We keep getting asked for spare clamping nuts for ER11 collets, the kind that close a collet round the tool in small routers, engravers and mills. People lose them, crack them or score them, and the cheap ones shake the spindle. I want our own, about 50,000 a year, costing us under 6 dollars each to make. It has to suit the machines and collets already out there. The spindle nose is M14 x 0.75 right hand, threaded for 10 mm, with an 8 degree a side socket 11 mm across at its mouth. Collets are ISO 15488: 18 mm long, rim 11.5 mm, front cone 30 degrees a side, nose 2.5 mm long. Behind the nose is a groove 2 mm wide and 9.5 mm across at the root, then the 8 degree taper, starting at 11.5 mm. The rim can have a land up to 0.4 mm long. A collet closes by 0.5 mm on diameter, and we need all of that. Shanks go up to 7 mm.

Users have a plain open-ended 17 mm spanner and will pull 20 N m, with a wipe of light oil. The collet must go into the nut by hand, stay there when the nut is off, and come out of the spindle with the nut, no tapping. Allow 300 N for a stuck one. Spindles run to 18,000 rpm, so balance to G6.3 (ISO 21940) at that speed, and keep the collet's seating true to the thread within 0.02 mm. It must pass a 21 mm hole in the dust shoe and be no longer than 14 mm. Expect wood dust, metal chips, several tool changes a day and damp sheds.

We're an ordinary precision metalworking firm: presses, grinders, mills, lathes, a balancing bench, and outside suppliers for castings, sintered parts, forgings, heat treatment and plating. Use whatever suits.

The designer's answer:

**What 20 N m does to the nut**

The nut turns a spanner pull into thrust on the collet. With friction of 0.12, the thread uses about 1.06 mm of effective lever and the 30 degree seat about 1.21 mm. The thrust is 20,000 / (1.06 + 1.21) = 8.8 kN, so I design for 9 kN. The cone also tries to burst the front of the nut.

Closing the collet by 0.5 mm moves it 0.25 / tan 8° = 1.78 mm into the socket and 0.25 / tan 30° = 0.43 mm along the nut's own seat. The nut therefore needs 2.21 mm of free travel, or three turns. Release is a smaller load, 300 N the other way, but it needs something that reaches behind the collet's nose.

**Plain seat or bearing seat**

A thrust bearing behind the seat would cut friction and give more grip. Even with the seat's own ring as one race, balls of 1.5 mm and a second race of 1 mm add 2.5 mm to a 12 mm nut, which breaks the 14 mm limit. It also adds several hardened parts to a 6 dollar product. I choose one solid piece with the seat cut into it.

The seat runs from 11.08 mm down to 9 mm at 30 degrees to the axis. Its projected area is about 33 mm², so 9 kN gives roughly 275 MPa of contact pressure before allowing for the collet's slots. The 9 mm opening leaves 1 mm all round a 7 mm shank.

**Catching the collet without a second part**

A concentric lip in the collet's groove is the obvious extractor. The collet closes by only 0.5 mm, so a lip that it can be pushed straight through must be at least 11 mm across. That leaves 0.25 mm of hold a side and uses all the closing. A separate retaining ring would hold better, but it means another part to make, fit and balance, which the cost aim argues against.

Moving the lip's bore off centre solves it. The bore is 11.3 mm, set 0.7 mm off the axis, and leaves a crescent. The collet goes in tilted, hooks over the wide side and snaps past the narrow side by closing an estimated 0.25 mm. A 35 degree lead-in helps it through. Once centred, the collet has 0.8 mm of lip under its open rim at the widest point, and 0.55 mm when fully closed. The lip stays 0.2 mm off the groove's root.

The lip is 0.7 mm thick. If only 6 mm of its arc takes the 300 N, with a 1.18 mm lever, bending is 300 x 1.18 / 6 / (0.7² / 6) = 720 MPa. That calls for hardened steel.

**Where the lip sits along the axis**

The lip must clear both walls of the collet's groove while clamping, or it would carry the thrust. It must also stay clear of the advancing spindle. Its rear face is 8 mm from the nut's rear. The gap to either groove wall never falls below 0.23 mm, whether the collet is open or closed and whatever its land.

The spindle has 2.44 mm before it meets the lip, or 2.33 mm if its nose has no chamfer and touches the 0.6 mm corner radius first. Both exceed 2.21 mm. A relief 14.5 mm across takes the end of the nose.

**Thread and walls**

The thread is 5 mm long, about six turns. Taking half the pitch cylinder in shear, over 4 mm to allow for the chamfered ends, 9,000 / (0.5 x π x 13.5 x 4) = 106 MPa on average; the first turns carry more. Its lead angle is 1 degree against a friction angle of about 8, so it does not unwind by itself.

The thinnest wall is 1.2 mm, between the middle of a flat and the relief. The whole section there is about 81 mm², so the mean pull is 110 MPa. At the mouth, the cone's spreading force gives a mean hoop stress of about 330 MPa: 9,000 / tan 30° / 2π, over 7.6 mm². Bending adds to both. I estimate a peak of 940 MPa at the mouth, still to be tested.

**Spanner grip inside a 21 mm hole**

Two flats would suit the spanner but offer a grip only every half turn. Six offer one every 60 degrees, which matters beside a dust shoe. They are 16.9 mm apart on a 19 mm round body, which trims the corners to narrow lands. The flats are 5.1 mm high at their edges and 5.9 mm in the middle. They stop above the thread, so the 2.5 mm wall over it loses little to them beyond their sloping ledges. The round skirt below, about 4.7 mm high, is also what the chuck holds.

**Balancing a lopsided lip**

The off-centre bore has a price. It removes 100 mm² x 0.7 mm of steel, 0.7 mm off the axis, which is about 0.39 g mm. G6.3 at 18,000 rpm allows 3.3 microns, or 0.04 g mm on a 12 g nut. The lip alone is ten times over.

Balancing screws in the skirt would be adjustable. But an M3 screw 3 mm long over a 1 mm floor needs a 22 mm body, too big for the hole. I drill two shallow dimples on the heavy side instead, with 4.4 mm and 3 mm drills. At least 1.65 mm of wall remains over the thread's nominal diameter, so there is metal left for a final trim. Deepening these two cannot cure every nut: grinding may leave the body more than 3.3 microns off the thread's axis, on any side. The trim is therefore drilled wherever the skirt proves heavy.

**Steel and finish**

42CrMo4, hardened and tempered to about 52 HRC, yields near 1,500 MPa. Bar bought ready tempered, at around 750 to 900 MPa, would not cover the estimated peak. A case-hardened steel with a 0.4 mm case would be hard right through the 0.7 mm lip, which could then chip.

Zinc plating builds up on the thread and risks hydrogen cracking at this hardness. Black oxide adds about a micron and holds an oil film, which the user must keep up in a damp shed.

**Making 50,000 a year**

Pressing and sintering looks natural at this number, but a die cannot form the groove between lip and seat, and the thread and seat would still need finishing. A forging has the same trouble. Turning from 20 mm bar makes nearly the whole shape.

- Turning works from the rear, with thread and seat in one chucking. The lip is left as a small concentric ring.
- The front face and its 35 degree cone are turned next.
- Milling cuts the flats, open to the front. A T-slot cutter then passes through the 9 mm opening to cut the lip's off-centre bore.
- The dimples are drilled while the steel is soft. Then come tumbling, hardening and blackening.
- Thread and seat are ground in one chucking, which is how they stay true to each other. The relief and the 12.8 mm front groove give the wheels somewhere to run out.
- Each nut is spun, trimmed on the heavy side of its skirt, gauged and oiled.

**Bought parts and fitting**

Only the bar is bought, outside suppliers do the hardening and blackening, and the factory assembles nothing. The user snaps the collet into the nut, screws both onto the spindle, inserts the tool and tightens. The collet must go into the nut first: tightening onto a collet that is not hooked in can damage the lip.

**Check against the brief**

- Spindle, collet and 17 mm spanner: met by the sizes above.
- Full 0.5 mm of closing: to be tested. Nominal sizes give 2.33 mm of travel against 2.21 mm on a nose without a chamfer, but a socket 0.03 mm oversize takes 0.11 mm, which leaves 0.01 mm for every other tolerance. These must be added up before release; if they overrun, a smaller corner radius under the lip gives back up to 0.11 mm.
- 21 mm hole and 14 mm length: met, at 19 mm and 12 mm.
- 20 N m: to be tested. The estimated peak is 0.63 of yield. At 30 N m it would reach about 1,410 MPa, so a long spanner uses up the reserve.
- Collet held, and 300 N release: to be tested, both the snap by hand and the pull. The lip's 720 MPa is about half of yield, but rests on the assumed 6 mm of contact and leaves out the notch effect of the 0.2 mm root radius, which has to be worked out first.
- G6.3 at 18,000 rpm: to be tested, on every nut. The dimples alone cannot guarantee it.
- Seat true within 0.02 mm: to be tested on a master collet.
- Rust in damp sheds: to be tested. The ground thread and seat and every spot drilled in the final trim are bare steel, so it depends on the oil.
- Several tool changes a day, among dust and chips: not shown. Each tightening takes the mouth from nothing to its estimated peak, so I still have to calculate its fatigue life, and seat wear needs a trial with dust and chips on it.
- Under 6 dollars: not costed. One piece, common steel and bar stock serve it. Balancing each nut is the main risk.

One more trade-off: a collet with an 11.7 mm rim and a 0.4 mm land would have only 0.06 mm of end play.

design.py (build123d, millimetres) builds the pieces and their assembly, and ends with product, the parts list, where each made piece names the folder of its shop programs. Its other words: bodies: what moves as one, the first standing still; order: each copy with the way it comes from, and how far; part_of: the larger machine; yearly: how many are made in a year; spec: the ratings, loads, sizes and flows of such a product.

FILE: design.py
"""ER11 type A collet clamping nut (ISO 15488). It stands on its rear face, z = 0."""
from math import cos, radians, sin, tan

from build123d import *


# Outside
BODY_D = 19
LENGTH = 12
FACE_D = 14.5
CONE_ANGLE = 35  # to the front face
FACE_BLEND = 0.6
REAR_CHAMFER = 0.3
FLATS = 6
ACROSS_FLATS = 16.9  # for a 17 mm spanner, ISO 272: 16.73 to 17
FLAT_Z = 5.3  # where the flats end and their ledges begin
LEDGE_ANGLE = 30

# M14 x 0.75 4H right-hand thread for the ER11 spindle nose, ground bright with the seat
THREAD_D = 14
PITCH = 0.75
THREAD_LENGTH = 5
ENTRY_D = 14.4  # 45 degree entry chamfer
RELIEF_D = 14.5  # takes the end of the spindle nose
RELIEF_ANGLE = 30  # ramp from the thread, to the axis
RELIEF_RADIUS = 0.6  # under the lip, clear of the spindle nose

# Seat for the nose of an ER11 collet, ISO 15488
OPENING_D = 9
OPENING_CHAMFER = 0.2
OPENING_LAND = 0.5
SEAT_ANGLE = 30  # to the axis
GROOVE_D = 12.8  # clears the collet's 11.5 rim
GROOVE_WIDTH = 1
GROOVE_RADIUS = 0.4  # behind the seat, in the path of the clamping force

# Extraction lip, in the collet's groove (2 wide, 9.5 across)
LIP_Z = 8
LIP_THICKNESS = 0.7  # leaves the collet 0.2 to 0.6 of end play
LIP_ROOT_RADIUS = 0.2
LIP_BORE_D = 11.3  # the collet's 11.5 rim snaps through it
LEAD_IN = 0.4  # length of the chamfer at the rear of that bore
LEAD_IN_ANGLE = 35  # to the axis
LIP_OFFSET = 0.7  # the wide side stays 0.2 off the collet's groove root
LIP_ANGLE = 112  # way of the offset, so that the dimples balance it

# Balancing dimples on the lip's heavy side: angle, height, drill, depth to the point.
# Each finished nut is measured and trimmed to G6.3 at 18,000 rpm (ISO 21940), which leaves them bare.
DIMPLES = [(-75, 3, 4.4, 0.85), (-45, 2.4, 3, 0.6)]
DRILL_POINT = 140  # carbide drill

CONE_Z = LENGTH - (BODY_D - FACE_D) / 2 * tan(radians(CONE_ANGLE))
RELIEF_Z = THREAD_LENGTH + (RELIEF_D - THREAD_D) / 2 / tan(radians(RELIEF_ANGLE))
GROOVE_Z = LIP_Z + LIP_THICKNESS
SEAT_Z = GROOVE_Z + GROOVE_WIDTH
LAND_Z = LENGTH - OPENING_LAND
SEAT_D = OPENING_D + 2 * (LAND_Z - SEAT_Z) * tan(radians(SEAT_ANGLE))
LEAD_IN_D = LIP_BORE_D + 2 * LEAD_IN * tan(radians(LEAD_IN_ANGLE))
LIP_CENTRE = (LIP_OFFSET * cos(radians(LIP_ANGLE)), LIP_OFFSET * sin(radians(LIP_ANGLE)))


def make_nut():
    with BuildPart() as nut:
        # Body, with the front cone
        with BuildSketch(Plane.XZ) as outline:
            Polygon(
                (0, 0),
                (BODY_D / 2 - REAR_CHAMFER, 0),
                (BODY_D / 2, REAR_CHAMFER),
                (BODY_D / 2, CONE_Z),
                (FACE_D / 2, LENGTH),
                (0, LENGTH),
                align=None,
            )
            fillet(outline.vertices().group_by(Axis.Y)[-1].sort_by(Axis.X)[-1], FACE_BLEND)
        revolve(axis=Axis.Z)

        # Thread and its relief, behind the lip
        with BuildSketch(Plane.XZ) as bore:
            Polygon(
                (0, 0),
                (ENTRY_D / 2, 0),
                (THREAD_D / 2, (ENTRY_D - THREAD_D) / 2),
                (THREAD_D / 2, THREAD_LENGTH),
                (RELIEF_D / 2, RELIEF_Z),
                (RELIEF_D / 2, LIP_Z),
                (0, LIP_Z),
                align=None,
            )
            fillet(bore.vertices().group_by(Axis.Y)[-1].sort_by(Axis.X)[-1], RELIEF_RADIUS)
        revolve(axis=Axis.Z, mode=Mode.SUBTRACT)

        # Groove, seat and opening, ahead of the lip
        with BuildSketch(Plane.XZ) as seat:
            Polygon(
                (0, GROOVE_Z),
                (GROOVE_D / 2, GROOVE_Z),
                (GROOVE_D / 2, SEAT_Z),
                (SEAT_D / 2, SEAT_Z),
                (OPENING_D / 2, LAND_Z),
                (OPENING_D / 2, LENGTH - OPENING_CHAMFER),
                (OPENING_D / 2 + OPENING_CHAMFER, LENGTH),
                (0, LENGTH),
                align=None,
            )
            fillet(seat.vertices().group_by(Axis.X)[-1].sort_by(Axis.Y)[-1], GROOVE_RADIUS)
            fillet(seat.vertices().group_by(Axis.Y)[0].sort_by(Axis.X)[-1], LIP_ROOT_RADIUS)
        revolve(axis=Axis.Z, mode=Mode.SUBTRACT)

        # The off-centre bore, with its lead-in, leaves the lip as a crescent
        lip = Plane((*LIP_CENTRE, LIP_Z), x_dir=(1, 0, 0), z_dir=(0, -1, 0))
        with BuildSketch(lip):
            Polygon(
                (0, 0),
                (LEAD_IN_D / 2, 0),
                (LIP_BORE_D / 2, LEAD_IN),
                (LIP_BORE_D / 2, LIP_THICKNESS + LIP_ROOT_RADIUS),
                (0, LIP_THICKNESS + LIP_ROOT_RADIUS),
                align=None,
            )
        revolve(axis=Axis(lip.origin, lip.y_dir), mode=Mode.SUBTRACT)

        # Spanner flats, each running out in a sloping ledge
        cut = BODY_D - ACROSS_FLATS
        for flat in PolarLocations(ACROSS_FLATS / 2, FLATS):
            with BuildSketch(Plane(flat * Plane.XZ.location)):
                Polygon(
                    (0, FLAT_Z),
                    (cut, FLAT_Z - cut * tan(radians(LEDGE_ANGLE))),
                    (cut, LENGTH),
                    (0, LENGTH),
                    align=None,
                )
            extrude(amount=BODY_D / 2, both=True, mode=Mode.SUBTRACT)

        # Balancing dimples
        for angle, z, d, depth in DIMPLES:
            radial = Plane.XZ.rotated((0, 0, angle))
            point = d / 2 / tan(radians(DRILL_POINT / 2))
            with BuildSketch(radial):
                with Locations((BODY_D / 2 - depth, z)):
                    Polygon((0, 0), (d, 0), (d, d / 2), (point, d / 2), align=None)
            revolve(axis=Axis((0, 0, z), radial.x_dir), mode=Mode.SUBTRACT)
    return nut.part


if __name__ == "__main__":
    assembly = Compound(children=[
        Location((0, 0, 0)) * make_nut(),  # Nut-1
    ])

product = {
    "name": "ER11 type A collet clamping nut",
    "yearly": 50000,
    "part_of": "ER11 milling spindle",
    "pieces": {
        "Nut": {
            "folder": "nut",
            "material": "alloy steel 42CrMo4",
            "finish": "blackened steel",
            "inside": "steel",
            "threads": [{"male": False, "d": THREAD_D, "pitch": PITCH, "from": [0, 0, 0], "to": [0, 0, THREAD_LENGTH]}],
        },
    },
    "bodies": {"nut": ["Nut-1"]},
    "order": [{"put": ["Nut-1"]}],
    "spec": {
        "size": [BODY_D, BODY_D, LENGTH],
        "grams": 12,
        "mates": [["Nut-1", "ER11 nut"], ["Nut-1", "M14x0.75"]],
        # The collet's thrust at 20 N m, oiled. It acts all round the seat and also spreads it
        "loads": [{"on": "Nut-1", "newtons": 9000, "way": [0, 0, 1], "at": [0, 0, SEAT_Z]}],
    },
}
